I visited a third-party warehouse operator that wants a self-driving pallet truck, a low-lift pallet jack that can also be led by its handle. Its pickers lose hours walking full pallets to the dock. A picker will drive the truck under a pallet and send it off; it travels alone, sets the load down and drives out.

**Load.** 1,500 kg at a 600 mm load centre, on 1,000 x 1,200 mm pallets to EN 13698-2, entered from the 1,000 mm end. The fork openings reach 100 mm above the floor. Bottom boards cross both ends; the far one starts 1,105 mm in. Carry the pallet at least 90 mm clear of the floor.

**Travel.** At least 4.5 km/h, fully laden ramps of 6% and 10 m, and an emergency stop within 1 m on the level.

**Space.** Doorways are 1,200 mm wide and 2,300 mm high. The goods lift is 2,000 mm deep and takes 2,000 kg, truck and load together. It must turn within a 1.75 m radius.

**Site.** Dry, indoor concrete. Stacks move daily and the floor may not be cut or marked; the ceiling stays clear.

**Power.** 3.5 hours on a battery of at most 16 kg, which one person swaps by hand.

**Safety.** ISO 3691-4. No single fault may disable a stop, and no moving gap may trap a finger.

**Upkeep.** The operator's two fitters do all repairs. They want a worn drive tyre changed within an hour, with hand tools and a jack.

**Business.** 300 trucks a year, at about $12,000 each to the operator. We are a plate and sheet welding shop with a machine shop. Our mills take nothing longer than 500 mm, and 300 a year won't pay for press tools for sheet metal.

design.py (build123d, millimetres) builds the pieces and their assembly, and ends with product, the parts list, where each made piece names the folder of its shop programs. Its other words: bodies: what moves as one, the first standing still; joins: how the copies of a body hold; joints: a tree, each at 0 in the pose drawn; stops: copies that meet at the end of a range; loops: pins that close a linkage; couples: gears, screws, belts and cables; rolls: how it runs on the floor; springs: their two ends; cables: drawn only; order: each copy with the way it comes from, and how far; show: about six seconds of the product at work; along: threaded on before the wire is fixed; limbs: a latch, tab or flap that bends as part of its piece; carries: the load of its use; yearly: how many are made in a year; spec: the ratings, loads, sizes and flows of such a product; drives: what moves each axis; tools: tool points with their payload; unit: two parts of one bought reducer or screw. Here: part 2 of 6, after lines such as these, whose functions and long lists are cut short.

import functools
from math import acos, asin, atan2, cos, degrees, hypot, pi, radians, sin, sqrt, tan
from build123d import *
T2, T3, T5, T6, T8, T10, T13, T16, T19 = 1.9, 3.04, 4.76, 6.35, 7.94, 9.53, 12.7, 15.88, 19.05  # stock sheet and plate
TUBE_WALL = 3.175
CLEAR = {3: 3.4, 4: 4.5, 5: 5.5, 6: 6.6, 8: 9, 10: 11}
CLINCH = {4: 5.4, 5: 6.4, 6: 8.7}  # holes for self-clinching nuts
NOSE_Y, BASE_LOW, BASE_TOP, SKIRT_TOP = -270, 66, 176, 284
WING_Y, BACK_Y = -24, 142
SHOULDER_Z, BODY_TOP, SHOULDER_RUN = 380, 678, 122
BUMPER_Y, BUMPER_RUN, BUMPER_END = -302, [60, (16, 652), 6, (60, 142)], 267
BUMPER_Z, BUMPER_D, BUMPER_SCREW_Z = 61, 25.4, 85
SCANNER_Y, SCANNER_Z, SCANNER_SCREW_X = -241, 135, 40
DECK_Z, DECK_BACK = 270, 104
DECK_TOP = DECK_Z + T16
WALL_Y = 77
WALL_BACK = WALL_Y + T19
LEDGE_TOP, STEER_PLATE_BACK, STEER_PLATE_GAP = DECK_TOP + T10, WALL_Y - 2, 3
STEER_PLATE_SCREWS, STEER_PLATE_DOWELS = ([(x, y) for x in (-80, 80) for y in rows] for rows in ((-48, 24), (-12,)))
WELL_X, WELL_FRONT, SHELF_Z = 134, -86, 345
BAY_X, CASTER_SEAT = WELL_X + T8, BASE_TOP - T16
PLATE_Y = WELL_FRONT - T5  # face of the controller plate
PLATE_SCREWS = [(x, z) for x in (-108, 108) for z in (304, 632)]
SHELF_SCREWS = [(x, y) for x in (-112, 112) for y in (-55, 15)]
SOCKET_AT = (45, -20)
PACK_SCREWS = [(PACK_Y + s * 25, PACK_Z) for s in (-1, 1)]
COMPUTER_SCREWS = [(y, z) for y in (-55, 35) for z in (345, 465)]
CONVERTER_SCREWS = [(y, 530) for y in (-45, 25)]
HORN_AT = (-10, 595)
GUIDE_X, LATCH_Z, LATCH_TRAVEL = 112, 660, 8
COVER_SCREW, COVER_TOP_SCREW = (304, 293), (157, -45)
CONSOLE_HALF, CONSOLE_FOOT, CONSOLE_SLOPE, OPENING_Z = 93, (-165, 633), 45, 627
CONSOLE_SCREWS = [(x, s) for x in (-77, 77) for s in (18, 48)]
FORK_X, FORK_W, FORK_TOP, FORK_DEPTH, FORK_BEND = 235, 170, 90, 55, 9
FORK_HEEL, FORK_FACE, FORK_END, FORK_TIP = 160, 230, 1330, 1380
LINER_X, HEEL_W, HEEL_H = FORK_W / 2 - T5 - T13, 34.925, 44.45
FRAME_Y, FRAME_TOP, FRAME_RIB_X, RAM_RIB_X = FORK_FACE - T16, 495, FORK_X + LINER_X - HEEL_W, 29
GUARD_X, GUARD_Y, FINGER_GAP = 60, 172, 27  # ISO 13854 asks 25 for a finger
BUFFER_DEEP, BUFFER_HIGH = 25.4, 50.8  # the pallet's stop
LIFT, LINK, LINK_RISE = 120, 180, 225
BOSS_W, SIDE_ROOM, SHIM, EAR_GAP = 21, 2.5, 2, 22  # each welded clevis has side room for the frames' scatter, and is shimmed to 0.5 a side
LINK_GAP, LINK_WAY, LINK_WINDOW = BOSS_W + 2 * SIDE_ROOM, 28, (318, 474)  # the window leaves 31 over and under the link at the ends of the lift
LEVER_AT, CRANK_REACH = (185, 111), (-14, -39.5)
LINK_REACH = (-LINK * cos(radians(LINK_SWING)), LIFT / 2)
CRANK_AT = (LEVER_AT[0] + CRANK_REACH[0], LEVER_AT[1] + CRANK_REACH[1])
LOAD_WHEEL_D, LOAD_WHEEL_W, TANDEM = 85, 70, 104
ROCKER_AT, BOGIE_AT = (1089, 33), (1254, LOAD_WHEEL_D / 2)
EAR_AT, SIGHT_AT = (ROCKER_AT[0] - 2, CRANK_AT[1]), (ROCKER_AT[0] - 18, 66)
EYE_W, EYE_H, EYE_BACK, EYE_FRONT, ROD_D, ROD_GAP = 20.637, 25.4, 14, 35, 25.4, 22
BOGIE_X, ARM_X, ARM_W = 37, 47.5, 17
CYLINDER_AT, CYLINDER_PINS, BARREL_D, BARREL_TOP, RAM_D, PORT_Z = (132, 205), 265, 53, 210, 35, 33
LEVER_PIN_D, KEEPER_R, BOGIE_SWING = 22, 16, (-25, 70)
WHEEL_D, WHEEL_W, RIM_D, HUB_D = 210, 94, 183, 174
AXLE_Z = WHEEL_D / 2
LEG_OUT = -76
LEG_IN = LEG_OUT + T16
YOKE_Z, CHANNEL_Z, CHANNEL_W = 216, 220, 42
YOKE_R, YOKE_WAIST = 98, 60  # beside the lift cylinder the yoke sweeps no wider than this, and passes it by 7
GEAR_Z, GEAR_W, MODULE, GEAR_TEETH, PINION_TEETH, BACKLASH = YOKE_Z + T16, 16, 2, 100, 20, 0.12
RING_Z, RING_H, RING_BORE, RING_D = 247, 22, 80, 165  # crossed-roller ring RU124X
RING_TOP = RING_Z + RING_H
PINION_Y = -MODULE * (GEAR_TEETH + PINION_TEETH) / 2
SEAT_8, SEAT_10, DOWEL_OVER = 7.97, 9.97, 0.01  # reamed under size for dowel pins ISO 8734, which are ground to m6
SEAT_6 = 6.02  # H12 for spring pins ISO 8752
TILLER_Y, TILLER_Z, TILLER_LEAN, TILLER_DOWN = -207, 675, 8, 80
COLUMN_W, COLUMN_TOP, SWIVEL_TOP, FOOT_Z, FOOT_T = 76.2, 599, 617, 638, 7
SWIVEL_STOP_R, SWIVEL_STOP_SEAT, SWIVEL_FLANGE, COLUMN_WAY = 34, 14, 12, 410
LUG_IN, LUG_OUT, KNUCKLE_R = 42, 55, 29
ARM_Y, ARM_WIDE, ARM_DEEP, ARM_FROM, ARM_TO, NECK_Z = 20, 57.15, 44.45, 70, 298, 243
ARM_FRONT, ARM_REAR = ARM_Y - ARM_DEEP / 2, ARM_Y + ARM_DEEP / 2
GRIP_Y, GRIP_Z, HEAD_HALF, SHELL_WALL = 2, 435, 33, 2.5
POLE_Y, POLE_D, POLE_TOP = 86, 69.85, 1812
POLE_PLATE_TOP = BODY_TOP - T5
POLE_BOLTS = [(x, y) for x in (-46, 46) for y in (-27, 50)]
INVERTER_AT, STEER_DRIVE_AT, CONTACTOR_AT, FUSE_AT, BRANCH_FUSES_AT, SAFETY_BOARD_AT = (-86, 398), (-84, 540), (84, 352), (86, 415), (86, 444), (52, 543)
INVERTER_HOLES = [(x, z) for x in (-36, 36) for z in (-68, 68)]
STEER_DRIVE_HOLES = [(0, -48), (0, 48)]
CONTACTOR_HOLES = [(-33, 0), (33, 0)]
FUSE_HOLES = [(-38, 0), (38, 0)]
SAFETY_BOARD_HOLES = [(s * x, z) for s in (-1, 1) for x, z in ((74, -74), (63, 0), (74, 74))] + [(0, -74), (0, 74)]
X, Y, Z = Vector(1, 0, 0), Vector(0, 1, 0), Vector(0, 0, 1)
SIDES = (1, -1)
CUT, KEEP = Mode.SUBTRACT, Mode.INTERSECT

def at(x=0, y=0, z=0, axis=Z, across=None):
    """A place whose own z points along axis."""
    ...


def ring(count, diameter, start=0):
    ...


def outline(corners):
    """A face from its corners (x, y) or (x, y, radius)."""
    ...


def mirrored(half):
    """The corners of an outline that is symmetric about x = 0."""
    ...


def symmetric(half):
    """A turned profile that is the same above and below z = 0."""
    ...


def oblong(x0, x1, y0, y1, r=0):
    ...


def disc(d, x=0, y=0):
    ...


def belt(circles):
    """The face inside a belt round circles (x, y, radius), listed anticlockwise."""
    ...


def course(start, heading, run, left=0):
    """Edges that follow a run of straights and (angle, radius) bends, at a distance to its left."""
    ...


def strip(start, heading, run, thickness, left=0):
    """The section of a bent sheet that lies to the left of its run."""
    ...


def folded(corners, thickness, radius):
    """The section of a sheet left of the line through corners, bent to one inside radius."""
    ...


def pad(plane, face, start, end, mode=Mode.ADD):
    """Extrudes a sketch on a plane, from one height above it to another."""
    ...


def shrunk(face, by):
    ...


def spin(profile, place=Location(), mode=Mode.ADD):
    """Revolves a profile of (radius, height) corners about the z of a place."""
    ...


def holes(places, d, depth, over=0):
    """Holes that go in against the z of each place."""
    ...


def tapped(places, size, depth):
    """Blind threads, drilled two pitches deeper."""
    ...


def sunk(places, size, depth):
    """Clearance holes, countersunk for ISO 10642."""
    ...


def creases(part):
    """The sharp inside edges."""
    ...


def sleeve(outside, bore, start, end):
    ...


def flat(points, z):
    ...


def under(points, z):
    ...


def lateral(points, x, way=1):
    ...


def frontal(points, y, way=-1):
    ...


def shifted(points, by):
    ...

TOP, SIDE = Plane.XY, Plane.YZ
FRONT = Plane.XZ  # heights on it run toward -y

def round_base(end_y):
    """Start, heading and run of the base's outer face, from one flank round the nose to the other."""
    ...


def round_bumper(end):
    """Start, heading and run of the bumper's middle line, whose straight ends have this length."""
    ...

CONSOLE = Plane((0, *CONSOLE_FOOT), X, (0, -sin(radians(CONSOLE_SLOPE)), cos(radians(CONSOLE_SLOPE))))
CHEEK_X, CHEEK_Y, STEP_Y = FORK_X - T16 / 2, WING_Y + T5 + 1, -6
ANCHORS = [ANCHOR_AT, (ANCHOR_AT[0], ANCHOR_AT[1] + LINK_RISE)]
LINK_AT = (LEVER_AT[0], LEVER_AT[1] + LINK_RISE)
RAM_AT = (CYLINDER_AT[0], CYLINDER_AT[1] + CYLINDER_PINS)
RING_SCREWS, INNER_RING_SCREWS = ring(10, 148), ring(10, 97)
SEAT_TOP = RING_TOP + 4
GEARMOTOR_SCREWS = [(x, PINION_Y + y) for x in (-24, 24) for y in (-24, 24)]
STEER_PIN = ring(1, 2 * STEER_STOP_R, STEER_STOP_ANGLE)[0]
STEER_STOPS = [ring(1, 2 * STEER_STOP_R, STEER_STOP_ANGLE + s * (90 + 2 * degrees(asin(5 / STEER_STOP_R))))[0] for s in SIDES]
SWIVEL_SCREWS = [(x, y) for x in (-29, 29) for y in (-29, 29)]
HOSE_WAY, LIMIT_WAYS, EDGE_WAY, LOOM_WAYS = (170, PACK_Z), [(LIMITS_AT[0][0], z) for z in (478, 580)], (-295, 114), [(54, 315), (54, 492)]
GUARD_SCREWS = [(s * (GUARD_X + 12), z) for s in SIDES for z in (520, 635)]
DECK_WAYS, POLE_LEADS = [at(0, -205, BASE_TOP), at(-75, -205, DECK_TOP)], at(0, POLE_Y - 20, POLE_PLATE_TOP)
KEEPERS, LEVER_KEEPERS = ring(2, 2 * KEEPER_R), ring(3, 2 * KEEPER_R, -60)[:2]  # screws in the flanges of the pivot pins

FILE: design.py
def make_cheek():
    top = LINK_WINDOW[1] + 22
    with BuildPart() as cheek:
        pad(SIDE, outline([(CHEEK_Y, BASE_TOP), (STEP_Y + 0.5, BASE_TOP), (STEP_Y + 0.5, 145, 8), (WALL_Y, 145), (WALL_Y, top), (WALL_Y - 16, top, 6), (40, 446, 15), (CHEEK_Y, 426, 25)]), 0, T16)
        holes(lateral(ANCHORS, T16), 30.3, T16)
    return cheek.part


def make_pivot_boss():
    end = BOSS_W / 2
    with BuildPart() as boss:
        spin(symmetric([(9, end - 0.5), (9.5, end), (14.5, end), (15, end - 0.5)]))
    return boss.part


def steering_outline(gap, back):
    """The steering plate, or with a gap its window in the deck."""
    return outline(mirrored([(100 + gap, back, 6), (100 + gap, -60 - gap / 2, 15), (40 + gap, -112 - gap / 2, 10), (40 + gap, PINION_Y - 36 - gap, 8)]))


def make_drive_deck():
    with BuildPart() as deck:
        pad(TOP, outline(mirrored([(105, -250, 12), (186, CHEEK_Y, 10), (CHEEK_X, CHEEK_Y), (CHEEK_X, DECK_BACK, 10)])), DECK_Z, DECK_TOP)
        pad(TOP, steering_outline(STEER_PLATE_GAP, RING_D / 2 + STEER_PLATE_GAP), DECK_Z, DECK_TOP, CUT)
        holes(DECK_WAYS[1:], 30, T16)
    return deck.part


def make_deck_ledge():
    """Welded over the deck's window along its outer edges; the wheel's load presses the steering plate up against it."""
    x, front = WELL_X - 0.1, WELL_FRONT + T8 + 1
    with BuildPart() as ledge:
        pad(TOP, outline(mirrored([(x, front, 14), (x, WALL_Y, 3)])), DECK_TOP, LEDGE_TOP)
        pad(TOP, oblong(STEER_PIN[0] - 16, STEER_PIN[0] + 16, STEER_PIN[1] - 16, WALL_Y + 20, 12), DECK_TOP, LEDGE_TOP, CUT)  # for the zero switch and its nut
        holes(flat([(0, 0)], LEDGE_TOP), 114, T10)
        holes(flat(STEER_PLATE_SCREWS, LEDGE_TOP), CLEAR[10], T10)
        holes(flat(STEER_PLATE_DOWELS, LEDGE_TOP), 10.1, T10)
        holes(flat(SHELF_SCREWS, LEDGE_TOP), 6, T10)
    return ledge.part


def make_steering_plate():
    """Carries steering ring, motor, stops and zero switch, so that no weld lies between the gears' centres."""
    with BuildPart() as plate:
        pad(TOP, steering_outline(0, STEER_PLATE_BACK), DECK_Z, DECK_TOP)
        holes(under([(0, 0)], DECK_Z), 116, SEAT_TOP - DECK_Z)
        holes(flat([(0, 0)], DECK_TOP), RING_BORE, T16)
        holes(flat([(0, PINION_Y)], DECK_TOP), 48.05, T16)
        holes(flat(INNER_RING_SCREWS, DECK_TOP), CLEAR[5], T16)
        holes(flat(GEARMOTOR_SCREWS, DECK_TOP), 5, T16)
        holes(flat(STEER_PLATE_SCREWS, DECK_TOP), 10, T16)
        holes(flat(STEER_STOPS + STEER_PLATE_DOWELS, DECK_TOP), SEAT_10, T16)
        holes(flat([STEER_PIN], DECK_TOP), 12, T16)  # M12 x 1 for the zero switch
    return plate.part


def make_ring_seat():
    """Centres the steering ring's fixed inner race, and bears on it alone: the shoulder is the maker's 114."""
    pilot, spigot = RING_BORE / 2 - 0.02, RING_BORE / 2 + 0.03
    with BuildPart() as seat:
        spin([(32, RING_TOP - 4), (33, RING_TOP - 5), (pilot - 1, RING_TOP - 5), (pilot, RING_TOP - 3), (pilot, RING_TOP), (57, RING_TOP), (57, SEAT_TOP), (spigot, SEAT_TOP), (spigot, DECK_TOP - 1.5), (spigot - 0.5, DECK_TOP - 0.5),
              (34, DECK_TOP - 0.5), (32, DECK_TOP - 2.5)])
        holes(flat(INNER_RING_SCREWS, SEAT_TOP), CLEAR[5], SEAT_TOP - RING_TOP)
    return seat.part


def make_cylinder_lug():
    y, z = CYLINDER_AT
    with BuildPart() as lug:
        pad(SIDE, outline([(WALL_BACK, 420), (WALL_BACK, DECK_TOP), (DECK_BACK + 0.5, DECK_TOP), (DECK_BACK + 0.5, DECK_Z - 5), (y - 26, z - 25, 12), (y + 26, z - 25, 12), (y + 26, z + 60, 20), (WALL_BACK + 12, 420)]), 0, T10)
        holes(lateral([CYLINDER_AT], T10), 20, T10)
        holes(lateral([(y, z + PORT_Z + 1)], T10), 29, T10)  # for the oil fitting
        holes(lateral(shifted(KEEPERS, CYLINDER_AT), T10), 5, T10)
    return lug.part


def well_side(side, screws):
    with BuildPart() as well:
        pad(TOP, folded([(WELL_X - 42, WELL_FRONT), (BAY_X, WELL_FRONT), (BAY_X, WALL_Y)], T8, 12), DECK_TOP, POLE_PLATE_TOP)
        pad(SIDE, oblong(WELL_FRONT - 1, WING_Y + 4, 655, 700), 0, BAY_X, CUT)
        holes(frontal([p for p in PLATE_SCREWS if p[0] > 0], WELL_FRONT), 6, T8)
        holes(lateral([LOOM_WAYS[side < 0]], BAY_X), 30, T8)
        holes(lateral(ANCHORS[1:], BAY_X), 25, T8)  # a reamer's bar or a drift passes on the upper pivots' axis
        for size, points in screws:  # flush, as the battery slides past
            sunk(lateral(points, WELL_X, -1), size, T8)
        if side < 0:
            mirror(about=SIDE, mode=Mode.REPLACE)
    return well.part


def make_left_well_side():
    return well_side(1, [(8, PACK_SCREWS)])


def make_right_well_side():
    return well_side(-1, [(4, COMPUTER_SCREWS + CONVERTER_SCREWS), (6, [HORN_AT])])


def make_pole_plate():
    with BuildPart() as plate:
        pad(TOP, outline(mirrored([(WELL_X, 42), (WELL_X, WALL_BACK + 10), (65, GUARD_Y, 20)])), POLE_PLATE_TOP - T16, POLE_PLATE_TOP)
        holes(flat(shifted(POLE_BOLTS, (0, POLE_Y)), POLE_PLATE_TOP), 10, T16)
        holes([POLE_LEADS], 26, T16)
    return plate.part


def make_ram_guard():
    """Closes in the gap between the ram's head and the pole plate; the ram's ribs rise in its two slots."""
    foot, top = GUARD_X + 22, POLE_PLATE_TOP - T16 - 0.5
    with BuildPart() as guard:
        pad(TOP, folded([(-foot, WALL_BACK), (T3 - GUARD_X, WALL_BACK), (T3 - GUARD_X, GUARD_Y - T3), (GUARD_X - T3, GUARD_Y - T3), (GUARD_X - T3, WALL_BACK), (foot, WALL_BACK)], T3, T3), FRAME_TOP + 2, top)
        for s in SIDES:
            pad(FRONT, oblong(*sorted((s * (RAM_RIB_X - 2.5), s * (RAM_RIB_X + T10 + 2.5))), FRAME_TOP - 5, FRAME_TOP + LIFT + FINGER_GAP, 2), -GUARD_Y, T3 - GUARD_Y, CUT)
        holes(frontal(GUARD_SCREWS, WALL_BACK + T3, 1), CLEAR[6], T3)
    return guard.part


def make_battery_guide():
    """A rail behind the battery, from its shelf to the pole plate; the pole's leads pass behind it."""
    top, (y, z) = POLE_PLATE_TOP - T16, LOOM_WAYS[1]
    with BuildPart() as guide:
        pad(SIDE, outline([(BATTERY_Y[1] + 1, SHELF_Z + 7, 5), (WALL_Y, SHELF_Z + 7), (WALL_Y, top), (BATTERY_Y[1] + 1, top)]), 0, T6)
        pad(SIDE, oblong(y - 5, WALL_Y + 10, z - 14, z + 14, 6), 0, T6, CUT)
    return guide.part


def make_latch_strike():
    """Welded on its front side only, so that no bead stands in the battery's way."""
    with BuildPart() as strike:
        pad(FRONT, oblong(42 - WELL_X, WELL_X - 42, 630, POLE_PLATE_TOP, 2), -WELL_FRONT - T8, -WELL_FRONT)
        pad(FRONT, oblong(-19, 19, LATCH_Z - 14, LATCH_Z + 0.5, 1.5), -WELL_FRONT - T8, -WELL_FRONT, CUT)
    return strike.part


def make_column():
    half = COLUMN_W / 2
    with BuildPart() as column:
        pad(TOP, oblong(-half, half, -half, half, 2 * TUBE_WALL), DECK_TOP, COLUMN_TOP - T10)
        pad(TOP, shrunk(oblong(-half, half, -half, half, 2 * TUBE_WALL), TUBE_WALL), DECK_TOP, COLUMN_TOP, CUT)
        holes([at(half, 0, COLUMN_WAY, X)], 20, TUBE_WALL)
    return column.part


def make_column_plate():
    with BuildPart() as plate:
        pad(TOP, oblong(-COLUMN_W / 2, COLUMN_W / 2, -COLUMN_W / 2, COLUMN_W / 2, 2 * TUBE_WALL), COLUMN_TOP - T10, COLUMN_TOP)
        holes(flat([(0, 0)], COLUMN_TOP), 62.4, T10)
        holes(flat(SWIVEL_SCREWS, COLUMN_TOP), 6, T10)
    return plate.part


def make_console_bracket():
    web, seat = TILLER_Y + COLUMN_W / 2, CONSOLE.offset(-T2)
    slope = lambda s: tuple(seat.from_local_coords((0, s, 0)))[1:]
    knee = slope((web - slope(0)[0]) / cos(radians(CONSOLE_SLOPE)))
    with BuildPart() as bracket:
        pad(SIDE, folded([slope(58), knee, (web, 555)], T3, T3), 7 - CONSOLE_HALF, CONSOLE_HALF - 7)
        pad(FRONT, oblong(-56, 56, COLUMN_TOP - 12, 700, 5), 100, 200, CUT)
        holes([seat.location * Pos(*p) for p in CONSOLE_SCREWS], CLINCH[6], T3)
    return bracket.part


def make_console():
    y, z = CONSOLE_FOOT
    with BuildPart() as console:
        pad(SIDE, folded([(WELL_FRONT + 2, BODY_TOP + 1), (y + BODY_TOP + 1 - z, BODY_TOP + 1), (y, z)], T2, 4), -CONSOLE_HALF, CONSOLE_HALF)
        pad(CONSOLE, outline(mirrored([(57, -1), (52, 20, 15), (26, 42, 15)])), -T2, 0, CUT)
        holes([CONSOLE.location * Pos(*p) for p in CONSOLE_SCREWS], CLEAR[6], T2)
    return console.part


def make_cover_tab():
    """About its screw, under the cover's roof; it is welded to the well on its -x side."""
    x = BAY_X - COVER_TOP_SCREW[0]
    with BuildPart() as tab:
        pad(FRONT, folded([(11, 0), (x, 0), (x, -45)], T3, T3), -9, 9)
        holes([at()], CLINCH[6], T3)
    return tab.part


def make_bumper_ring():
    inner, outer = course(*round_base(BACK_Y - 4), -4), course(*round_bumper(BUMPER_END - 12), 2)
    with BuildPart() as carrier:
        pad(TOP, Face(Wire([*inner, Edge.make_line(inner[-1] @ 1, outer[-1] @ 1), *outer[::-1], Edge.make_line(outer[0] @ 0, inner[0] @ 0)])), BUMPER_Z - T5 / 2, BUMPER_Z + T5 / 2)
    return carrier.part


def make_bumper_tab():
    """About its screw: z out through the base's wall, y up."""
    low, back = BUMPER_Z - T5 / 2 - T6 - BUMPER_SCREW_Z, -T8 - T6 - 0.26
    with BuildPart() as tab:
        pad(SIDE, folded([(low, 18), (low, back), (16, back)], T6, T6), -16, 16)
        holes([at(z=-T8)], 6, T6 + 1)
    return tab.part


def make_scanner_bracket():
    y = NOSE_Y + T8
    with BuildPart() as bracket:
        pad(TOP, folded([(-52, y), (-24, y), (-24, SCANNER_Y), (24, SCANNER_Y), (24, y), (52, y)], T3, T3), SCANNER_Z - 20, SCANNER_Z + 20)
        holes(frontal([(s * SCANNER_SCREW_X, SCANNER_Z) for s in SIDES], y), CLINCH[6], T3)
        holes(frontal([(0, SCANNER_Z + s * 12) for s in SIDES], SCANNER_Y), CLEAR[4], T3)
        holes(frontal([(0, SCANNER_Z)], SCANNER_Y), 10, T3)
    return bracket.part


def make_battery_shelf():
    with BuildPart() as shelf:
        pad(FRONT, folded([(126, LEDGE_TOP + T3), (94, LEDGE_TOP + T3), (94, SHELF_Z), (-94, SHELF_Z), (-94, LEDGE_TOP + T3), (-126, LEDGE_TOP + T3)], T3, T3), -30, 70)
        holes(flat(SHELF_SCREWS, LEDGE_TOP + T3), CLEAR[6], T3)
        pad(TOP, oblong(SOCKET_AT[0] - 14, SOCKET_AT[0] + 14, SOCKET_AT[1] - 22, SOCKET_AT[1] + 22, 3), SHELF_Z - T3, SHELF_Z, CUT)
        holes(flat(shifted([(0, -31), (0, 31)], SOCKET_AT), SHELF_Z), CLINCH[4], T3)
    return shelf.part


UNIT_SCREWS = shifted(INVERTER_HOLES, INVERTER_AT) + shifted(STEER_DRIVE_HOLES, STEER_DRIVE_AT) + shifted(CONTACTOR_HOLES, CONTACTOR_AT) + shifted(FUSE_HOLES, FUSE_AT) + shifted(FUSE_HOLES, BRANCH_FUSES_AT)


def make_controller_plate():
    with BuildPart() as plate:
        pad(FRONT, oblong(-WELL_X, WELL_X, 295, 645, 6), -WELL_FRONT, -PLATE_Y)
        holes(frontal(PLATE_SCREWS, PLATE_Y), CLEAR[6], T5)
        holes(frontal(UNIT_SCREWS, PLATE_Y), 4, T5)
        holes(frontal(shifted(SAFETY_BOARD_HOLES, SAFETY_BOARD_AT), PLATE_Y), 4.2, T5)
        pad(FRONT, outline(mirrored([(88, 285), (88, 318, 6), (36, 318, 4), (36, 450, 12)])), -WELL_FRONT, -PLATE_Y, CUT)  # ways for the cables and the steering motor
    return plate.part


# ---------------------------------------------------------------- fork frame and linkage
def make_fork_liner():
    top = FORK_TOP - T5 - FORK_BEND
    with BuildPart() as liner:
        pad(SIDE, outline([(FORK_HEEL, 41), (900, 41, 60), (1040, 13, 60), (1130, 13, 60), (FORK_END - 10, 40), (FORK_END - 10, top), (FORK_HEEL, top)]), 0, T13)
        holes(lateral([ROCKER_AT], T13), 23, T13)
        pad(SIDE, oblong(SIGHT_AT[0] - 7, SIGHT_AT[0] + 7, 59, top + 10, 6), 0, T13, CUT)
    return liner.part


def make_back_plate():
    between = FORK_X - FORK_W / 2 - 0.3
    with BuildPart() as plate:
        pad(FRONT, outline(mirrored([(between, 40, 3), (between, FORK_TOP), (FRAME_RIB_X + T10, FORK_TOP), (FRAME_RIB_X + T10, 390, 30), (185, FRAME_TOP, 30)])), -FORK_FACE, -FRAME_Y)
        for s in SIDES:  # the lever's bosses turn in these notches
            pad(FRONT, oblong(s * FORK_X - LINK_WAY, s * FORK_X + LINK_WAY, FORK_TOP - 10, LEVER_AT[1] + 25, 5), -FORK_FACE, -FRAME_Y, CUT)
    return plate.part


def make_pallet_stop():
    """Stops the 1200 pallet where its far bottom board lies 12 beyond the front wheels, and covers the back plate's notches."""
    half, section = FRAME_RIB_X + T10, oblong(FORK_FACE, FORK_FACE + BUFFER_DEEP, FORK_TOP, FORK_TOP + BUFFER_HIGH, 2 * TUBE_WALL)
    with BuildPart() as stop:
        pad(SIDE, section, -half, half)
        pad(SIDE, shrunk(section, TUBE_WALL), -half, half, CUT)
        pad(TOP, outline(mirrored([(half, FORK_FACE), (half - BUFFER_DEEP, FORK_FACE + BUFFER_DEEP)])), FORK_TOP, FORK_TOP + BUFFER_HIGH, KEEP)  # mitred ends
    return stop.part


def make_heel_block():
    """Ties the outer rib to the fork's outer liner, so that the thin top carries no cross bending."""
    with BuildPart() as block:
        pad(TOP, oblong(0, HEEL_W, FORK_HEEL - 6, FORK_FACE + 30), FORK_TOP - T5 - HEEL_H, FORK_TOP - T5)
    return block.part


def make_outer_rib():
    """Its top is cut back from the axis of the upper links' bosses."""
    with BuildPart() as rib:
        pad(SIDE, outline([(FORK_HEEL - 6, FORK_TOP - T5), (FRAME_Y, FORK_TOP - T5), (FRAME_Y, 380), (FRAME_Y - 14, 380, 5), (FRAME_Y - 14, 322, 20), (178, 292, 20), (FORK_HEEL - 6, 150, 30)]), 0, T10)
        holes(lateral([LEVER_AT], T10), LEVER_PIN_D, T10)
        holes(lateral(shifted(LEVER_KEEPERS, LEVER_AT), T10), 5, T10)
    return rib.part


def make_ram_rib():
    with BuildPart() as rib:
        pad(SIDE, outline([(174, 140, 10), (FRAME_Y, 140), (FRAME_Y, FRAME_TOP), (RAM_AT[0] - 23, FRAME_TOP, 3), (RAM_AT[0] - 23, 441, 5), (174, 395, 30)]), 0, T10)
        holes(lateral([RAM_AT], T10), 20, T10)
        holes(lateral(shifted(KEEPERS, RAM_AT), T10), 5, T10)
    return rib.part


def make_link_lug():
    y, z = LINK_AT
    with BuildPart() as lug:
        pad(SIDE, outline([(FRAME_Y, z - 45), (FRAME_Y, z + 35), (y - 25, z + 25, 20), (y - 25, z - 25, 20)]), 0, T16)
        holes(lateral([LINK_AT], T16), 30.3, T16)
    return lug.part


LEVER_TUBE_D, LEVER_WALL, LEVER_HALF = 47.625, T13, FRAME_RIB_X - SIDE_ROOM  # 92 MPa at the plates' welds under rated load


def make_lever_tube():
    bore, seat, floor = LEVER_TUBE_D / 2 - LEVER_WALL, (LEVER_PIN_D + 3) / 2, LEVER_HALF - 64
    end = [(bore, floor - 0.7), (seat - 0.25, floor), (seat, floor), (seat, LEVER_HALF), (LEVER_TUBE_D / 2, LEVER_HALF)]  # a reamed seat, and the drill's cone under it
    with BuildPart() as tube:
        spin(end + [(r, -z) for r, z in reversed(end)])
    return tube.part


def make_lever_plate():
    with BuildPart() as plate:
        pad(SIDE, belt([(-1.5, 0, 30), (*LINK_REACH, 17), (*CRANK_REACH, 13.5)]), 0, T10)
        holes(lateral([(0, 0)], T10), LEVER_TUBE_D + 0.3, T10)
        holes(lateral([LINK_REACH, CRANK_REACH], T10), 16, T10)
    return plate.part


def make_upper_link():
    with BuildPart() as link:
        pad(SIDE, belt([(0, 0, 17), (*LINK_REACH, 17)]), 0, T10)
        holes(lateral([(0, 0), LINK_REACH], T10), 16, T10)
    return link.part


CLEVIS_HALF = LINK_GAP / 2 + T10
PIN_GRIP = 2 * CLEVIS_HALF + 0.3


def make_clevis_pin():
    with BuildPart() as pin:
        spin([(0, 3.5), (10.5, 3.5), (11, 3), (11, 0), (7.97, 0), (7.97, -PIN_GRIP), (6, -PIN_GRIP), (6, -PIN_GRIP - 1.35), (7.97, -PIN_GRIP - 1.35), (7.97, -PIN_GRIP - 3.5), (7, -PIN_GRIP - 4.5), (0, -PIN_GRIP - 4.5)])  # groove for DIN 6799 12
    return pin.part


def flanged_pin(d, length, keepers):
    r = d / 2 - 0.03
    with BuildPart() as pin:
        spin([(0, 4), (20, 4), (20.5, 3.5), (20.5, 0), (r, 0), (r, 1 - length), (r - 1, -length), (0, -length)])
        holes(flat(keepers, 4), CLEAR[5], 4)
    return pin.part


def make_lever_pin():
    return flanged_pin(LEVER_PIN_D, 73, LEVER_KEEPERS)


def make_cylinder_pin():
    return flanged_pin(20, 2 * (RAM_RIB_X + T10) + 1, KEEPERS)


def make_rod_eye():
    with BuildPart() as eye:
        pad(SIDE, oblong(-EYE_BACK, EYE_FRONT, -EYE_H / 2, EYE_H / 2), -EYE_W / 2, EYE_W / 2)
        holes(lateral([(0, 0)], EYE_W / 2), 18, EYE_W)
    return eye.part


STUD_L, ROD_Y = ROD_GAP + 28, CRANK_AT[0] + EYE_FRONT + ROD_GAP
ROD_L = EAR_AT[0] - EYE_FRONT - ROD_Y


def make_rod_stud():
    with BuildPart() as stud:
        spin([(0, 0), (8, 0), (8, STUD_L - 1.3), (6.7, STUD_L), (0, STUD_L)])
    return stud.part


def make_push_rod():
    with BuildPart() as rod:
        spin([(0, 0), (ROD_D / 2, 0), (ROD_D / 2, ROD_L), (0, ROD_L)])
        tapped([at(axis=-Z)], 16, 40)
    return rod.part


ROCKER_TILT = degrees(atan2(BOGIE_AT[1] - ROCKER_AT[1], BOGIE_AT[0] - ROCKER_AT[0]))
ROCKER_L = hypot(BOGIE_AT[1] - ROCKER_AT[1], BOGIE_AT[0] - ROCKER_AT[0])
ROCKER_EAR = tuple(Vector(EAR_AT[0] - ROCKER_AT[0], EAR_AT[1] - ROCKER_AT[1]).rotate(Axis.Z, -ROCKER_TILT))[:2]
ROCKER_HALF, ROCKER_WEB, ROCKER_GATE, ROCKER_SHIM = ARM_X + ARM_W, 40, 44, 2.5  # 3 a side between hub and liner, shimmed to 0.5
ROLL_PINS = [(34, 0), (ARM_X + ARM_W / 2, ROCKER_L)]
BOGIE_HALF, BOGIE_STOP_D = 20, 8
BOGIE_STOP = shifted(ring(1, (2 * BOGIE_HALF + BOGIE_STOP_D) / cos(radians((BOGIE_SWING[1] - BOGIE_SWING[0]) / 2)), 90 + sum(BOGIE_SWING) / 2 - ROCKER_TILT), (ROCKER_L, 0))[0]


def rocker_casting():
    y, z = ROCKER_EAR
    with BuildPart() as rocker:
        spin(symmetric([(0, ROCKER_HALF), (17.5, ROCKER_HALF), (17.5, EAR_GAP / 2), (15, EAR_GAP / 2)]), at(axis=X))
        for s in SIDES:
            pad(SIDE, belt([(0, 0, 17), (ROCKER_L, 0, 16)]), *sorted((s * ARM_X, s * (ARM_X + ARM_W))))
            pad(SIDE, outline([(-15, 0), (20, 0), (y + 18.5, z + 12.8, 12), (y - 14, z + 12.8, 13)]), *sorted((s * EAR_GAP / 2, s * CLEVIS_HALF)))
            pad(SIDE, outline([(ROCKER_L - 26, 0), (ROCKER_L + 12, 0), (BOGIE_STOP[0] + 7, BOGIE_STOP[1] + 8, 7), (BOGIE_STOP[0] - 8, BOGIE_STOP[1] + 8, 7)]), *sorted((s * ARM_X, s * (ARM_X + ARM_W))))  # horn for the tandem's stop
        pad(SIDE, belt([(0, 0, 14.5), (ROCKER_WEB, 0, 9)]), -ARM_X, ARM_X)  # web that takes the rod's push off the necked hub
        pad(FRONT, oblong(ROCKER_GATE - 10, ROCKER_HALF, -10, 10), 0, 17.5)  # pad on which the gate is cut off
    return rocker.part


def make_rocker():
    with BuildPart() as rocker:
        add(rocker_casting())
        holes(lateral([(0, 0)], ROCKER_HALF), 20, 2 * ROCKER_HALF)
        holes(lateral([ROCKER_EAR, (ROCKER_L, 0)], ROCKER_HALF), 16, 2 * ROCKER_HALF)
        holes(lateral([BOGIE_STOP], ROCKER_HALF), SEAT_8, 2 * ROCKER_HALF)
        holes(flat(ROLL_PINS, 45), 5, 63)
    return rocker.part


def plain_pin(d, length, cross):
    """A pin along z, with cross holes along y for roll pins."""
    r = d / 2 - 0.02
    with BuildPart() as pin:
        spin([(0, -length / 2), (r - 1, -length / 2), (r, 1 - length / 2), (r, length / 2 - 1), (r - 1, length / 2), (0, length / 2)])
        for z, size in cross:
            holes([at(0, d / 2, z, Y)], size, d)
    return pin.part


def make_rocker_pin():
    return plain_pin(20, FORK_W - 2, [(ROLL_PINS[0][0], 5)])


def make_bogie_pin():
    return plain_pin(16, 2 * (ARM_X + ARM_W), [(ROLL_PINS[1][0], 5)])


def make_wheel_axle():
    return plain_pin(20, 2 * (BOGIE_X + T10), [(s * (BOGIE_X + T10 / 2), 4) for s in SIDES])


def make_bogie_plate():
    with BuildPart() as plate:
        pad(SIDE, belt([(-TANDEM / 2, 0, BOGIE_HALF), (TANDEM / 2, 0, BOGIE_HALF)]), 0, T10)
        holes(lateral([(0, 0)], T10), 18, T10)
        holes(lateral([(s * TANDEM / 2, 0) for s in SIDES], T10), 20, T10)
        holes(flat([(T10 / 2, s * TANDEM / 2) for s in SIDES], 20), 4, 40)
    return plate.part


LOAD_HUB_D = 68


def ribbed(d, half):
    """The upper half of a tyre's seat, from its edge inward; grooves key the tread on."""
    return [corner for z in range(int(half) - 6, 7, -14) for corner in ((d / 2, z), (d / 2 - 1.5, z), (d / 2 - 1.5, z - 7), (d / 2, z - 7))]


def make_load_hub():
    w = LOAD_WHEEL_W / 2
    with BuildPart() as hub:
        spin(symmetric([(20.5, w - 14), (23.495, w - 14), (23.495, w - 0.6), (24.1, w), (LOAD_HUB_D / 2, w), *ribbed(LOAD_HUB_D, w)]))  # seats for 6204
    return hub.part


def make_load_tyre():
    w = LOAD_WHEEL_W / 2
    with BuildPart() as tyre:
        spin(symmetric([*ribbed(LOAD_HUB_D, w)[::-1], (LOAD_HUB_D / 2, w), (LOAD_WHEEL_D / 2, w - 0.5, 3)]))
    return tyre.part


# ---------------------------------------------------------------- lift cylinder, about its lower pin
BARREL_BORE, BARREL_FLOOR, GLAND_THREAD, GLAND_HEAD, SEAL_Z = 40, 42, 22, 22, 49
BARREL_R, PISTON_TOP = BARREL_D / 2, BARREL_TOP - GLAND_THREAD - LIFT
GLAND_D, SEAL_LEAD = 45, 4.8  # the seal's lip clears the thread's crests, and enters the bore by a 20 degree cone
HONED_TOP = BARREL_TOP - 28 - SEAL_LEAD


def make_barrel():
    r, bore, relief = BARREL_R, BARREL_BORE / 2, BARREL_TOP - 24
    thread = GLAND_D / 2
    with BuildPart() as barrel:  # M45 x 1.5 for the gland
        spin([(0, -22), (r - 3, -22), (r, -19), (r, BARREL_TOP - 0.5), (r - 0.5, BARREL_TOP), (thread, BARREL_TOP), (thread, relief), (thread + 0.2, relief), (thread + 0.2, relief - 4),
              (thread - 0.75, relief - 4), (bore, HONED_TOP), (bore, BARREL_FLOOR), (12, BARREL_FLOOR), (12, PORT_Z - 9), (0, PORT_Z - 9)])
        holes([at(r, 0, 0, X)], 23, 2 * r)
        holes([at(r, 0, PORT_Z, X)], 13.16, r - 9)  # port Rp1/4
        holes([at(0, r, relief - 2, Y)], 2.5, 9)  # breather
    return barrel.part


def make_gland():
    bore, thread = RAM_D / 2 + 0.05, GLAND_D / 2
    with BuildPart() as gland:  # M45 x 1.5, with a seat for the wiper
        spin([(bore, 0.5 - GLAND_THREAD), (bore + 0.5, -GLAND_THREAD), (thread - 1, -GLAND_THREAD), (thread, 1 - GLAND_THREAD), (thread, -3), (thread - 1.1, -3), (thread - 1.1, 0), (26, 0), (26, GLAND_HEAD - 1), (25, GLAND_HEAD),
              (21.5, GLAND_HEAD), (21.5, GLAND_HEAD - 5), (bore, GLAND_HEAD - 5)])
        holes([at(s * 26, 0, 8, X * s) for s in SIDES], 5, 4)  # for a hook spanner
    return gland.part

def make_ram():
    r, tip = RAM_D / 2, PISTON_TOP - 13
    with BuildPart() as ram:  # M20 x 1.5 for the piston
        spin([(0, tip), (9, tip), (10, tip + 1), (10, PISTON_TOP - 3), (8.9, PISTON_TOP - 3), (8.9, PISTON_TOP), (r - 1.5, PISTON_TOP), (r, PISTON_TOP + 4), (r, CYLINDER_PINS + 18), (r - 1.5, CYLINDER_PINS + 22), (0, CYLINDER_PINS + 22)])
        holes([at(r, 0, CYLINDER_PINS, X)], 23, RAM_D)
    return ram.part


def make_piston():
    r = BARREL_BORE / 2 - 0.04
    with BuildPart() as piston:  # groove for a 40 x 32 seal
        spin([(0, BARREL_FLOOR), (r - 1, BARREL_FLOOR), (r, BARREL_FLOOR + 2), (r, SEAL_Z), (16, SEAL_Z), (16, SEAL_Z + 6.5), (r, SEAL_Z + 6.5), (r, PISTON_TOP), (10, PISTON_TOP), (10, PISTON_TOP - 14.5), (9.25, PISTON_TOP - 14.5), (9.25, PISTON_TOP - 17.5), (0, PISTON_TOP - 17.5)])
    return piston.part


# ---------------------------------------------------------------- drive unit
LEG_SCREWS, SHIELD_SCREWS, REDUCER_SCREWS = ring(8, 140, 22.5), ring(4, 110, 45), ring(6, 108)
CAP_SCREWS, BRAKE_SCREWS, ENCODER_SCREWS = ring(3, 118, 30), ring(3, 84, 30), ring(2, 46)
RIM_SCREWS, OUTPUT_SCREWS, GEAR_SCREWS = ring(8, 162), ring(6, 52), ring(6, 112, 30)
REDUCER_DOWELS, OUTPUT_DOWELS, DOWEL_L = ring(3, 105, 30), ring(3, 56, 30), 18  # spring pins, which give to the holes' scatter; they take the torque: 3.2 and 6 kN each at the reducer's 500 N m
HALL_AT = (5, -79.5)
PHASES_AT, PHASE_X, LEAD_SLOT_W, LEAD_SLOT_R, LEAD_SLOT_Z = (-10, 0, 10), -85.5, 34, 28, -90
SEAT_END, SHIELD_OUT, BRAKE_OUT, STACK = 34.1, LEG_OUT - 18, LEG_OUT - 48, (-52, -2)
HUB_END, GEAR_FLOOR = 37, RING_Z - 1.5
FRONT_BEARING_Z, REAR_BEARING_Z = 6, LEG_OUT - 5


def make_yoke_leg():
    """y is up from the axle."""
    with BuildPart() as leg:
        pad(TOP, outline(mirrored([(83, -83, 82), (83, 25, 60), (YOKE_WAIST, 66, 40), (YOKE_WAIST, YOKE_Z - AXLE_Z)])), LEG_OUT, LEG_IN)
        holes(flat([(0, 0)], LEG_IN), 120, T16)
        holes(flat(LEG_SCREWS, LEG_IN), CLEAR[6], T16)
    return leg.part


def yoke_blank():
    with BuildPart() as plate:
        pad(TOP, outline([(LEG_OUT - 5, -72), (72, -72, 35), (72, 72, 35), (LEG_OUT - 5, 72)]), YOKE_Z, GEAR_Z)
        pad(TOP, disc(2 * YOKE_R), YOKE_Z, GEAR_Z, KEEP)
        pad(TOP, oblong(LEG_OUT - 15, LEG_OUT + 7, -CHANNEL_W / 2, CHANNEL_W / 2, 3), YOKE_Z, GEAR_Z, CUT)
    return plate.part


def make_yoke_plate():
    with BuildPart() as plate:
        add(yoke_blank())
        pad(TOP, oblong(LEG_OUT - 7, 0, -CHANNEL_W / 2, CHANNEL_W / 2), CHANNEL_Z, GEAR_Z, CUT)  # the leads cross the tyre in this channel, and the gear closes it
        holes(flat([(0, 0)], GEAR_Z), 56, GEAR_Z - CHANNEL_Z)
        holes(flat(GEAR_SCREWS, GEAR_Z), 8, T16)
    return plate.part


def make_motor_housing():
    stator, g6 = 49.975, 59.98  # the stator swells the seat by 0.02, and the standing rings still slide on
    with BuildPart() as housing:
        spin([(stator, LEG_OUT + 0.7), (50.7, LEG_OUT), (59.2, LEG_OUT), (59.97, LEG_OUT + 0.8), (59.97, LEG_IN), (77.5, LEG_IN), (78, LEG_IN + 0.5), (78, -49.5), (77.5, -49), (62.5, -49), (62.5, -34.8), (62.2, -34), (g6, -34),
              (g6, SEAT_END - 1), (59.3, SEAT_END), (45.6, SEAT_END), (45, SEAT_END - 0.6), (45, 18), (14.5, 18), (14.5, FRONT_BEARING_Z + 9), (16, FRONT_BEARING_Z + 9), (16, FRONT_BEARING_Z + 0.5), (16.5, FRONT_BEARING_Z), (46, FRONT_BEARING_Z), (46, STACK[1]), (stator, STACK[1])])
        holes(flat(LEG_SCREWS, -49), 6, -49 - LEG_IN)
        tapped(under(SHIELD_SCREWS, LEG_OUT), 5, 12)
        tapped(flat(REDUCER_SCREWS, SEAT_END), 5, 12)
        holes(flat(REDUCER_DOWELS, SEAT_END), SEAT_6, 12)
    return housing.part


def make_end_shield():
    with BuildPart() as shield:
        spin([(13, SHIELD_OUT), (63.5, SHIELD_OUT), (64, SHIELD_OUT + 0.5), (64, LEG_OUT), (49.94, LEG_OUT), (49.94, LEG_OUT + 3.4), (49.3, LEG_OUT + 4), (16.5, LEG_OUT + 4), (16, LEG_OUT + 3.5), (16, REAR_BEARING_Z - 0.3), (13, REAR_BEARING_Z - 0.3)])
        holes(under(SHIELD_SCREWS, SHIELD_OUT), CLEAR[5], LEG_OUT - SHIELD_OUT)
        holes(under(SHIELD_SCREWS, SHIELD_OUT), 9.5, 10)
        tapped(under(CAP_SCREWS + BRAKE_SCREWS, SHIELD_OUT), 4, 12)
        pad(TOP, oblong(-LEAD_SLOT_W / 2, LEAD_SLOT_W / 2, LEAD_SLOT_R, 80, 7.5), LEAD_SLOT_Z, LEG_OUT + 4, CUT)  # the phases' way to the winding
    return shield.part


KEYWAYS = [(14, 31, 5), (12, SHIELD_OUT - 14, 4)]  # shaft diameter, centre, width; DIN 6885, 16 long


def make_rotor_shaft():
    with BuildPart() as shaft:
        k5, s6 = 7.503, 10.02  # radii of the bearings' seats and of the rotor's
        spin([(0, BRAKE_OUT - 11), (3.5, BRAKE_OUT - 11), (4, BRAKE_OUT - 10.5), (4, BRAKE_OUT), (5.5, BRAKE_OUT), (5.99, BRAKE_OUT + 0.5), (5.99, REAR_BEARING_Z - 1), (7, REAR_BEARING_Z - 1), (k5, REAR_BEARING_Z - 0.2), (k5, REAR_BEARING_Z + 9),
              (9.4, REAR_BEARING_Z + 9), (s6, REAR_BEARING_Z + 10), (s6, STACK[1]), (12, STACK[1]), (12, 3), (10, 3), (10, FRONT_BEARING_Z), (k5, FRONT_BEARING_Z), (k5, 16), (6.99, 17), (6.99, 41.5), (6.5, 42), (0, 42)])
        for d, z, width in KEYWAYS:
            pad(Plane(at(0, d / 2, z, Y, Z)), oblong(-8, 8, -width / 2, width / 2, width / 2), -0.6 * width, 1, CUT)
    return shaft.part


CAP_END = BRAKE_OUT - 20
CAP_WAYS = [at(0, 54.5, z, Y) for z in (-110, -129)]  # leads of brake and encoder


def cap_body(inset):
    with BuildPart() as body:
        spin([(0, CAP_END + inset), (53 - inset, CAP_END + inset, 10 - inset), (54 - inset, SHIELD_OUT), (0, SHIELD_OUT)])
    return body.part


def cap_moulding():
    with BuildPart() as cap:
        add(cap_body(0))
        pad(TOP, disc(128), SHIELD_OUT - 3, SHIELD_OUT)
        add(cap_body(SHELL_WALL), mode=CUT)
        holes(under(CAP_SCREWS, SHIELD_OUT - 3), CLEAR[4], 3)
    return cap.part


def make_motor_cap():
    with BuildPart() as cap:
        add(cap_moulding())
        holes(CAP_WAYS, 8, 6)
    return cap.part


def make_wheel_hub():
    w, seat, r = WHEEL_W / 2, 74.99, HUB_D / 2 - 0.03  # M7 seats for 61824 with C3 clearance
    with BuildPart() as hub:
        spin([(71.5, 18), (seat, 18), (seat, HUB_END - 0.7), (75.7, HUB_END), (r - 0.7, HUB_END), (r, HUB_END - 0.7), (r, -w), (75.7, -w), (seat, 1 - w), (seat, -18), (71.5, -18)])
        tapped(flat(RIM_SCREWS, HUB_END), 6, 14)
    return hub.part


def make_wheel_rim():
    """With its tyre it is the wear part: eight screws out, and it slides off the hub."""
    w, seat = WHEEL_W / 2, ribbed(RIM_D, WHEEL_W / 2)
    with BuildPart() as rim:
        spin([(73.5, w - 5), (73.5, w), (RIM_D / 2, w), *symmetric(seat), (RIM_D / 2, -w), (HUB_D / 2 + 0.8, -w), (HUB_D / 2, 1 - w), (HUB_D / 2, w - 5)])
        holes(flat(RIM_SCREWS, w), CLEAR[6], 5)
    return rim.part


def make_wheel_spacer():
    return sleeve(126.5, 120.3, -18, 18)


def make_drive_tyre():
    with BuildPart() as tyre:
        spin(symmetric([*ribbed(RIM_D, WHEEL_W / 2)[::-1], (RIM_D / 2, WHEEL_W / 2), (WHEEL_D / 2, WHEEL_W / 2 - 1, 6)]))
    return tyre.part


HUB_SEAT, HUB_OUT = 70, 78


def make_hub_cover():
    face, r = WHEEL_W / 2 - 5, HUB_D / 2 - 0.3
    with BuildPart() as cover:
        spin([(0, HUB_SEAT), (66, HUB_SEAT), (66, HUB_END - 2.6), (74.4, HUB_END - 2.6), (74.95, HUB_END - 2), (74.95, HUB_END), (r, HUB_END), (r, face - 0.8), (r - 0.8, face), (73, face), (73, HUB_OUT - 4), (69, HUB_OUT), (0, HUB_OUT)])
        holes(flat(RIM_SCREWS, face), CLEAR[6], face - HUB_END)
        holes(flat(OUTPUT_SCREWS, HUB_OUT), CLEAR[8], 8)
        holes(flat(OUTPUT_DOWELS, HUB_OUT), SEAT_6, 8)
    return cover.part


def teeth(count):
    """A 20 degree involute gear with a tooth on +x."""
    pitch = MODULE * count / 2
    base, root, tip = pitch * cos(radians(20)), pitch - 1.25 * MODULE, pitch + MODULE
    involute = lambda r: tan(acos(base / r)) - acos(base / r)
    half = lambda r: (pi * MODULE / 2 - BACKLASH) / (2 * pitch) + involute(pitch) - involute(max(r, base))
    edges = []
    for k in range(count):
        point = lambda r, s, k=k: Vector(r * cos(2 * pi * k / count + s * half(r)), r * sin(2 * pi * k / count + s * half(r)))
        start = max(root, base)
        for s in SIDES:
            edges.append(Edge.make_three_point_arc(point(start, s), point((start + tip) / 2, s), point(tip, s)))
            if root < base:
                edges.append(Edge.make_line(point(root, s), point(base, s)))
        edges += [Edge.make_line(point(tip, -1), point(tip, 1)), Edge.make_line(point(root, 1), point(root, -1, k + 1))]
    return Face(Wire(edges))


def gear_blank():
    """The steering ring's outer race lies in its pocket, on the maker's shoulder of 134."""
    tip, top, seat = MODULE * (GEAR_TEETH / 2 + 1), GEAR_Z + GEAR_W, RING_D / 2 + 0.02
    with BuildPart() as blank:
        spin([(24, GEAR_Z - 2), (25, GEAR_Z - 3), (27.5, GEAR_Z - 3), (27.97, GEAR_Z - 2.5), (27.97, GEAR_Z), (tip, GEAR_Z), (tip, top), (97, top), (97, RING_Z + 3), (seat + 0.5, RING_Z + 3), (seat, RING_Z + 2.5), (seat, RING_Z),
              (67, RING_Z), (67, GEAR_FLOOR), (25, GEAR_FLOOR), (24, GEAR_FLOOR - 1)])
        holes(flat(GEAR_SCREWS, GEAR_FLOOR), CLEAR[8], GEAR_FLOOR - GEAR_Z)
        holes(flat(GEAR_SCREWS, GEAR_FLOOR), 14.5, 8)
        holes(flat(RING_SCREWS, RING_Z), 5, RING_Z - GEAR_Z)
        holes(flat([STEER_PIN], RING_Z + 3), SEAT_10, RING_Z + 3 - GEAR_Z)
    return blank.part


def make_steering_gear():
    with BuildPart() as gear:
        add(gear_blank())
        pad(TOP, teeth(GEAR_TEETH), GEAR_Z - 5, RING_Z + 5, KEEP)
    return gear.part


PINION_Z, PINION_W = GEAR_Z + 1.5, GEAR_W


def pinion_blank():
    with BuildPart() as blank:
        spin([(7, 0), (MODULE * (PINION_TEETH / 2 + 1), 0), (MODULE * (PINION_TEETH / 2 + 1), PINION_W), (7.5, PINION_W), (7, PINION_W - 0.5)])
    return blank.part


def make_pinion():
    with BuildPart() as pinion:
        add(pinion_blank())
        pad(TOP, teeth(PINION_TEETH), 0, PINION_W, KEEP)
        pad(TOP, oblong(0, 9.3, -2.5, 2.5), 0, PINION_W, CUT)  # DIN 6885
    return pinion.part


# ---------------------------------------------------------------- tiller swivel and hinge
SWIVEL_LOW, FOOT_TOP = 506, FOOT_Z + FOOT_T  # bearings 98 apart: 750 N on the lowered grips puts 3.3 kN on each, and 126 MPa in the shaft
SENSOR_LOW, SENSOR_TOP, SCREW_SINK = SWIVEL_LOW - 29, SWIVEL_LOW - 12, 6.5
FOOT_SCREWS, SENSOR_SCREWS, FLANGE_SQUARE = ring(4, 52, 45), ring(2, 54.6), ring(4, 70 * sqrt(2))
SWIVEL_STOPS = [ring(1, 2 * SWIVEL_STOP_R, s * (90 + 2 * degrees(asin(4 / SWIVEL_STOP_R))))[0] for s in SIDES]
COIL_R, COIL_WIRE, COIL_TURNS, COIL_FROM, COIL_TO, HEEL_Z = 19, 5.5, 8, -24, 29, 661
STOP_PEGS, STOP_PEG_D, STOP_PEG_H = [(s * 21, 35) for s in SIDES], 7, 11  # the rising tiller lands on two buffers; pushed further back, it meets their pegs
TILLER_BUFFER_D, TILLER_BUFFER_BORE = 16, 6.5  # ISO 10069-1, stretched over its peg
TILT_SCREWS = [(-14, 54), (14, 54)]
HINGE_BUSH_X, HINGE_BUSH_D, SHAFT_FLAT = 33, 47, 9
DRIVE_ZONE, CAM_R, TILT_X, TILT_SCREW_Y = (12, 68), 24, -36, 14  # outside this zone the tiller brakes
LEAD_R, LEAD_WRAP, LEAD_HALF, LEAD_SCREW, LEAD_TAIL = 33.6, (-68, 58), 6, (0, 51), 58  # the lead's way round the hinge
GRIP_AT, ARM_CAP_Z = (0, ARM_Y - 2), ARM_TO - 10


def make_swivel_housing():
    with BuildPart() as housing:  # seats for 6005 below and 6006 above
        spin([(21, SWIVEL_LOW + 12), (23.495, SWIVEL_LOW + 12), (23.495, SWIVEL_LOW + 0.5), (24, SWIVEL_LOW), (30.5, SWIVEL_LOW), (31, SWIVEL_LOW + 0.5), (31, COLUMN_TOP), (50, COLUMN_TOP), (50, SWIVEL_TOP - 1), (49, SWIVEL_TOP),
              (28, SWIVEL_TOP), (27.495, SWIVEL_TOP - 0.5), (27.495, SWIVEL_TOP - 13), (21, SWIVEL_TOP - 13)])
        holes(flat(SWIVEL_SCREWS, SWIVEL_TOP), CLEAR[6], SWIVEL_TOP - COLUMN_TOP)
        holes(flat(SWIVEL_SCREWS, SWIVEL_TOP), 11, SCREW_SINK)  # the stop pin passes over their heads
        holes(flat(SWIVEL_STOPS, SWIVEL_TOP), SEAT_8, SWIVEL_STOP_SEAT)
        tapped(under(SENSOR_SCREWS, SWIVEL_LOW), 3, 7)
    return housing.part


def make_swivel_shaft():
    flange, rim = FOOT_Z - SWIVEL_FLANGE, SWIVEL_STOP_R + 6
    with BuildPart() as shaft:  # M25 x 1.5 for the lock nut
        spin([(6, SENSOR_LOW - 1), (9.5, SENSOR_LOW - 1), (10, SENSOR_LOW - 0.5), (10, SENSOR_TOP + 1), (11.5, SENSOR_TOP + 1), (12.5, SENSOR_TOP + 2), (12.5, SWIVEL_LOW + 12), (14.5, SWIVEL_LOW + 12), (14.5, SWIVEL_TOP - 16), (15, SWIVEL_TOP - 14),
              (15, SWIVEL_TOP, 1), (18, SWIVEL_TOP), (18, flange, 3), (rim, flange), (rim, FOOT_Z - 0.5), (rim - 0.5, FOOT_Z), (11, FOOT_Z), (6, FOOT_Z - 10)])
        pad(TOP, outline(FLANGE_SQUARE), SENSOR_LOW - 1, FOOT_Z, KEEP)  # four flats, past which the housing's screws go in
        holes(flat(FOOT_SCREWS, FOOT_Z), 6, SWIVEL_FLANGE)
        holes(flat([(SWIVEL_STOP_R, 0)], FOOT_Z), SEAT_8, SWIVEL_FLANGE)
        pad(TOP, oblong(-10, 10, SHAFT_FLAT, 12), SENSOR_LOW - 1, SENSOR_TOP + 0.5, CUT)  # drives the angle sensor's hub
    return shaft.part


def foot_casting():
    with BuildPart() as foot:
        pad(TOP, outline(mirrored([(30, -34, 6), (LUG_OUT, -KNUCKLE_R, 3), (LUG_OUT, KNUCKLE_R, 3), (30, 34), (30, 44, 4), (8, 44, 3), (8, LEAD_TAIL, 4)])), FOOT_Z, FOOT_TOP)
        for s in SIDES:
            pad(SIDE, outline([(-26, FOOT_TOP), (26, FOOT_TOP), (26, TILLER_Z + 26, 26), (-26, TILLER_Z + 26, 26)]), *sorted((s * LUG_IN, s * LUG_OUT)))
        for place in flat(STOP_PEGS, FOOT_TOP):
            spin([(0, 0), (STOP_PEG_D / 2, 0), (STOP_PEG_D / 2, STOP_PEG_H - 0.6), (STOP_PEG_D / 2 - 0.6, STOP_PEG_H), (0, STOP_PEG_H)], place)
        fillet([e for e in creases(foot.part) if abs(e.center().X) < LUG_IN + 1 and e.center().Z > FOOT_TOP - 1], 0.6)
        pad(TOP, oblong(-10, 10, -8, 23, 6), FOOT_Z, FOOT_TOP, CUT)  # cable way
    return foot.part


def make_tiller_foot():
    with BuildPart() as foot:
        add(foot_casting())
        holes([at(LUG_OUT, 0, TILLER_Z, X)], 16, 2 * LUG_OUT)
        sunk(flat(FOOT_SCREWS, FOOT_TOP), 6, FOOT_T)
        holes(flat([(COIL_TO, COIL_R)], FOOT_TOP), 6, FOOT_T)
        holes(flat([(SWIVEL_STOP_R, 0)], FOOT_TOP), 8.1, FOOT_T)  # the stop pin also clocks the foot
        holes(flat([(TILT_X, TILT_SCREW_Y)], FOOT_TOP), 3, FOOT_T)
        holes(flat([LEAD_SCREW], FOOT_TOP), 4, FOOT_T)
    return foot.part


def make_lead_guide():
    """About the hinge. The tiller's lead snaps into its side and lies still in it; its horn stays inside the knuckle's channel over the whole swing."""
    foot, inner, outer = FOOT_TOP - TILLER_Z, LEAD_R - 2.6, LEAD_R + 2.6
    with BuildPart() as guide:
        pad(SIDE, strip(ring(1, 2 * LEAD_R, -50)[0], 40, [(LEAD_WRAP[1] + 50, LEAD_R)], 8, -4), -LEAD_HALF, LEAD_HALF)
        pad(SIDE, outline([(24, foot), (LEAD_TAIL, foot), (LEAD_TAIL, foot + 4), (44, foot + 4, 4), (33, -15), (24, -24)]), -LEAD_HALF, LEAD_HALF)
        pad(TOP, oblong(-12.2, 12.2, 32, 43, 2), foot, foot + 4)  # clocked between the tiller's buffers
        spin([(inner, -2.6, 2.5), (outer, -2.6, 2.5), (outer, 1.6), (outer - 0.5, 2.6), (outer - 0.5, LEAD_HALF), (inner + 0.5, LEAD_HALF), (inner + 0.5, 2.6), (inner, 1.6)], at(axis=X), CUT)
        holes(flat([LEAD_SCREW], foot + 4), CLEAR[4], 4)
    return guide.part


def leaning(y, z):
    """A point (y, z) from the hinge, in the leaning tiller's own axes."""
    return tuple(Vector(y, z).rotate(Axis.Z, -TILLER_LEAN))[:2]


KNUCKLE_HALF = LUG_IN - 0.5
ARM_SECTION = oblong(-ARM_WIDE / 2, ARM_WIDE / 2, ARM_FRONT, ARM_REAR, 2 * TUBE_WALL)
SOCKET, SOCKET_Z = oblong(-21, 21, ARM_FRONT + 7, ARM_Y + 15.5, 4), 34
LEAD_WAY = outline([(10, -40), (39, -40), (39, 12, 30), (ARM_Y + 15.5, SOCKET_Z), (10, SOCKET_Z)]) - disc(2 * KNUCKLE_R)
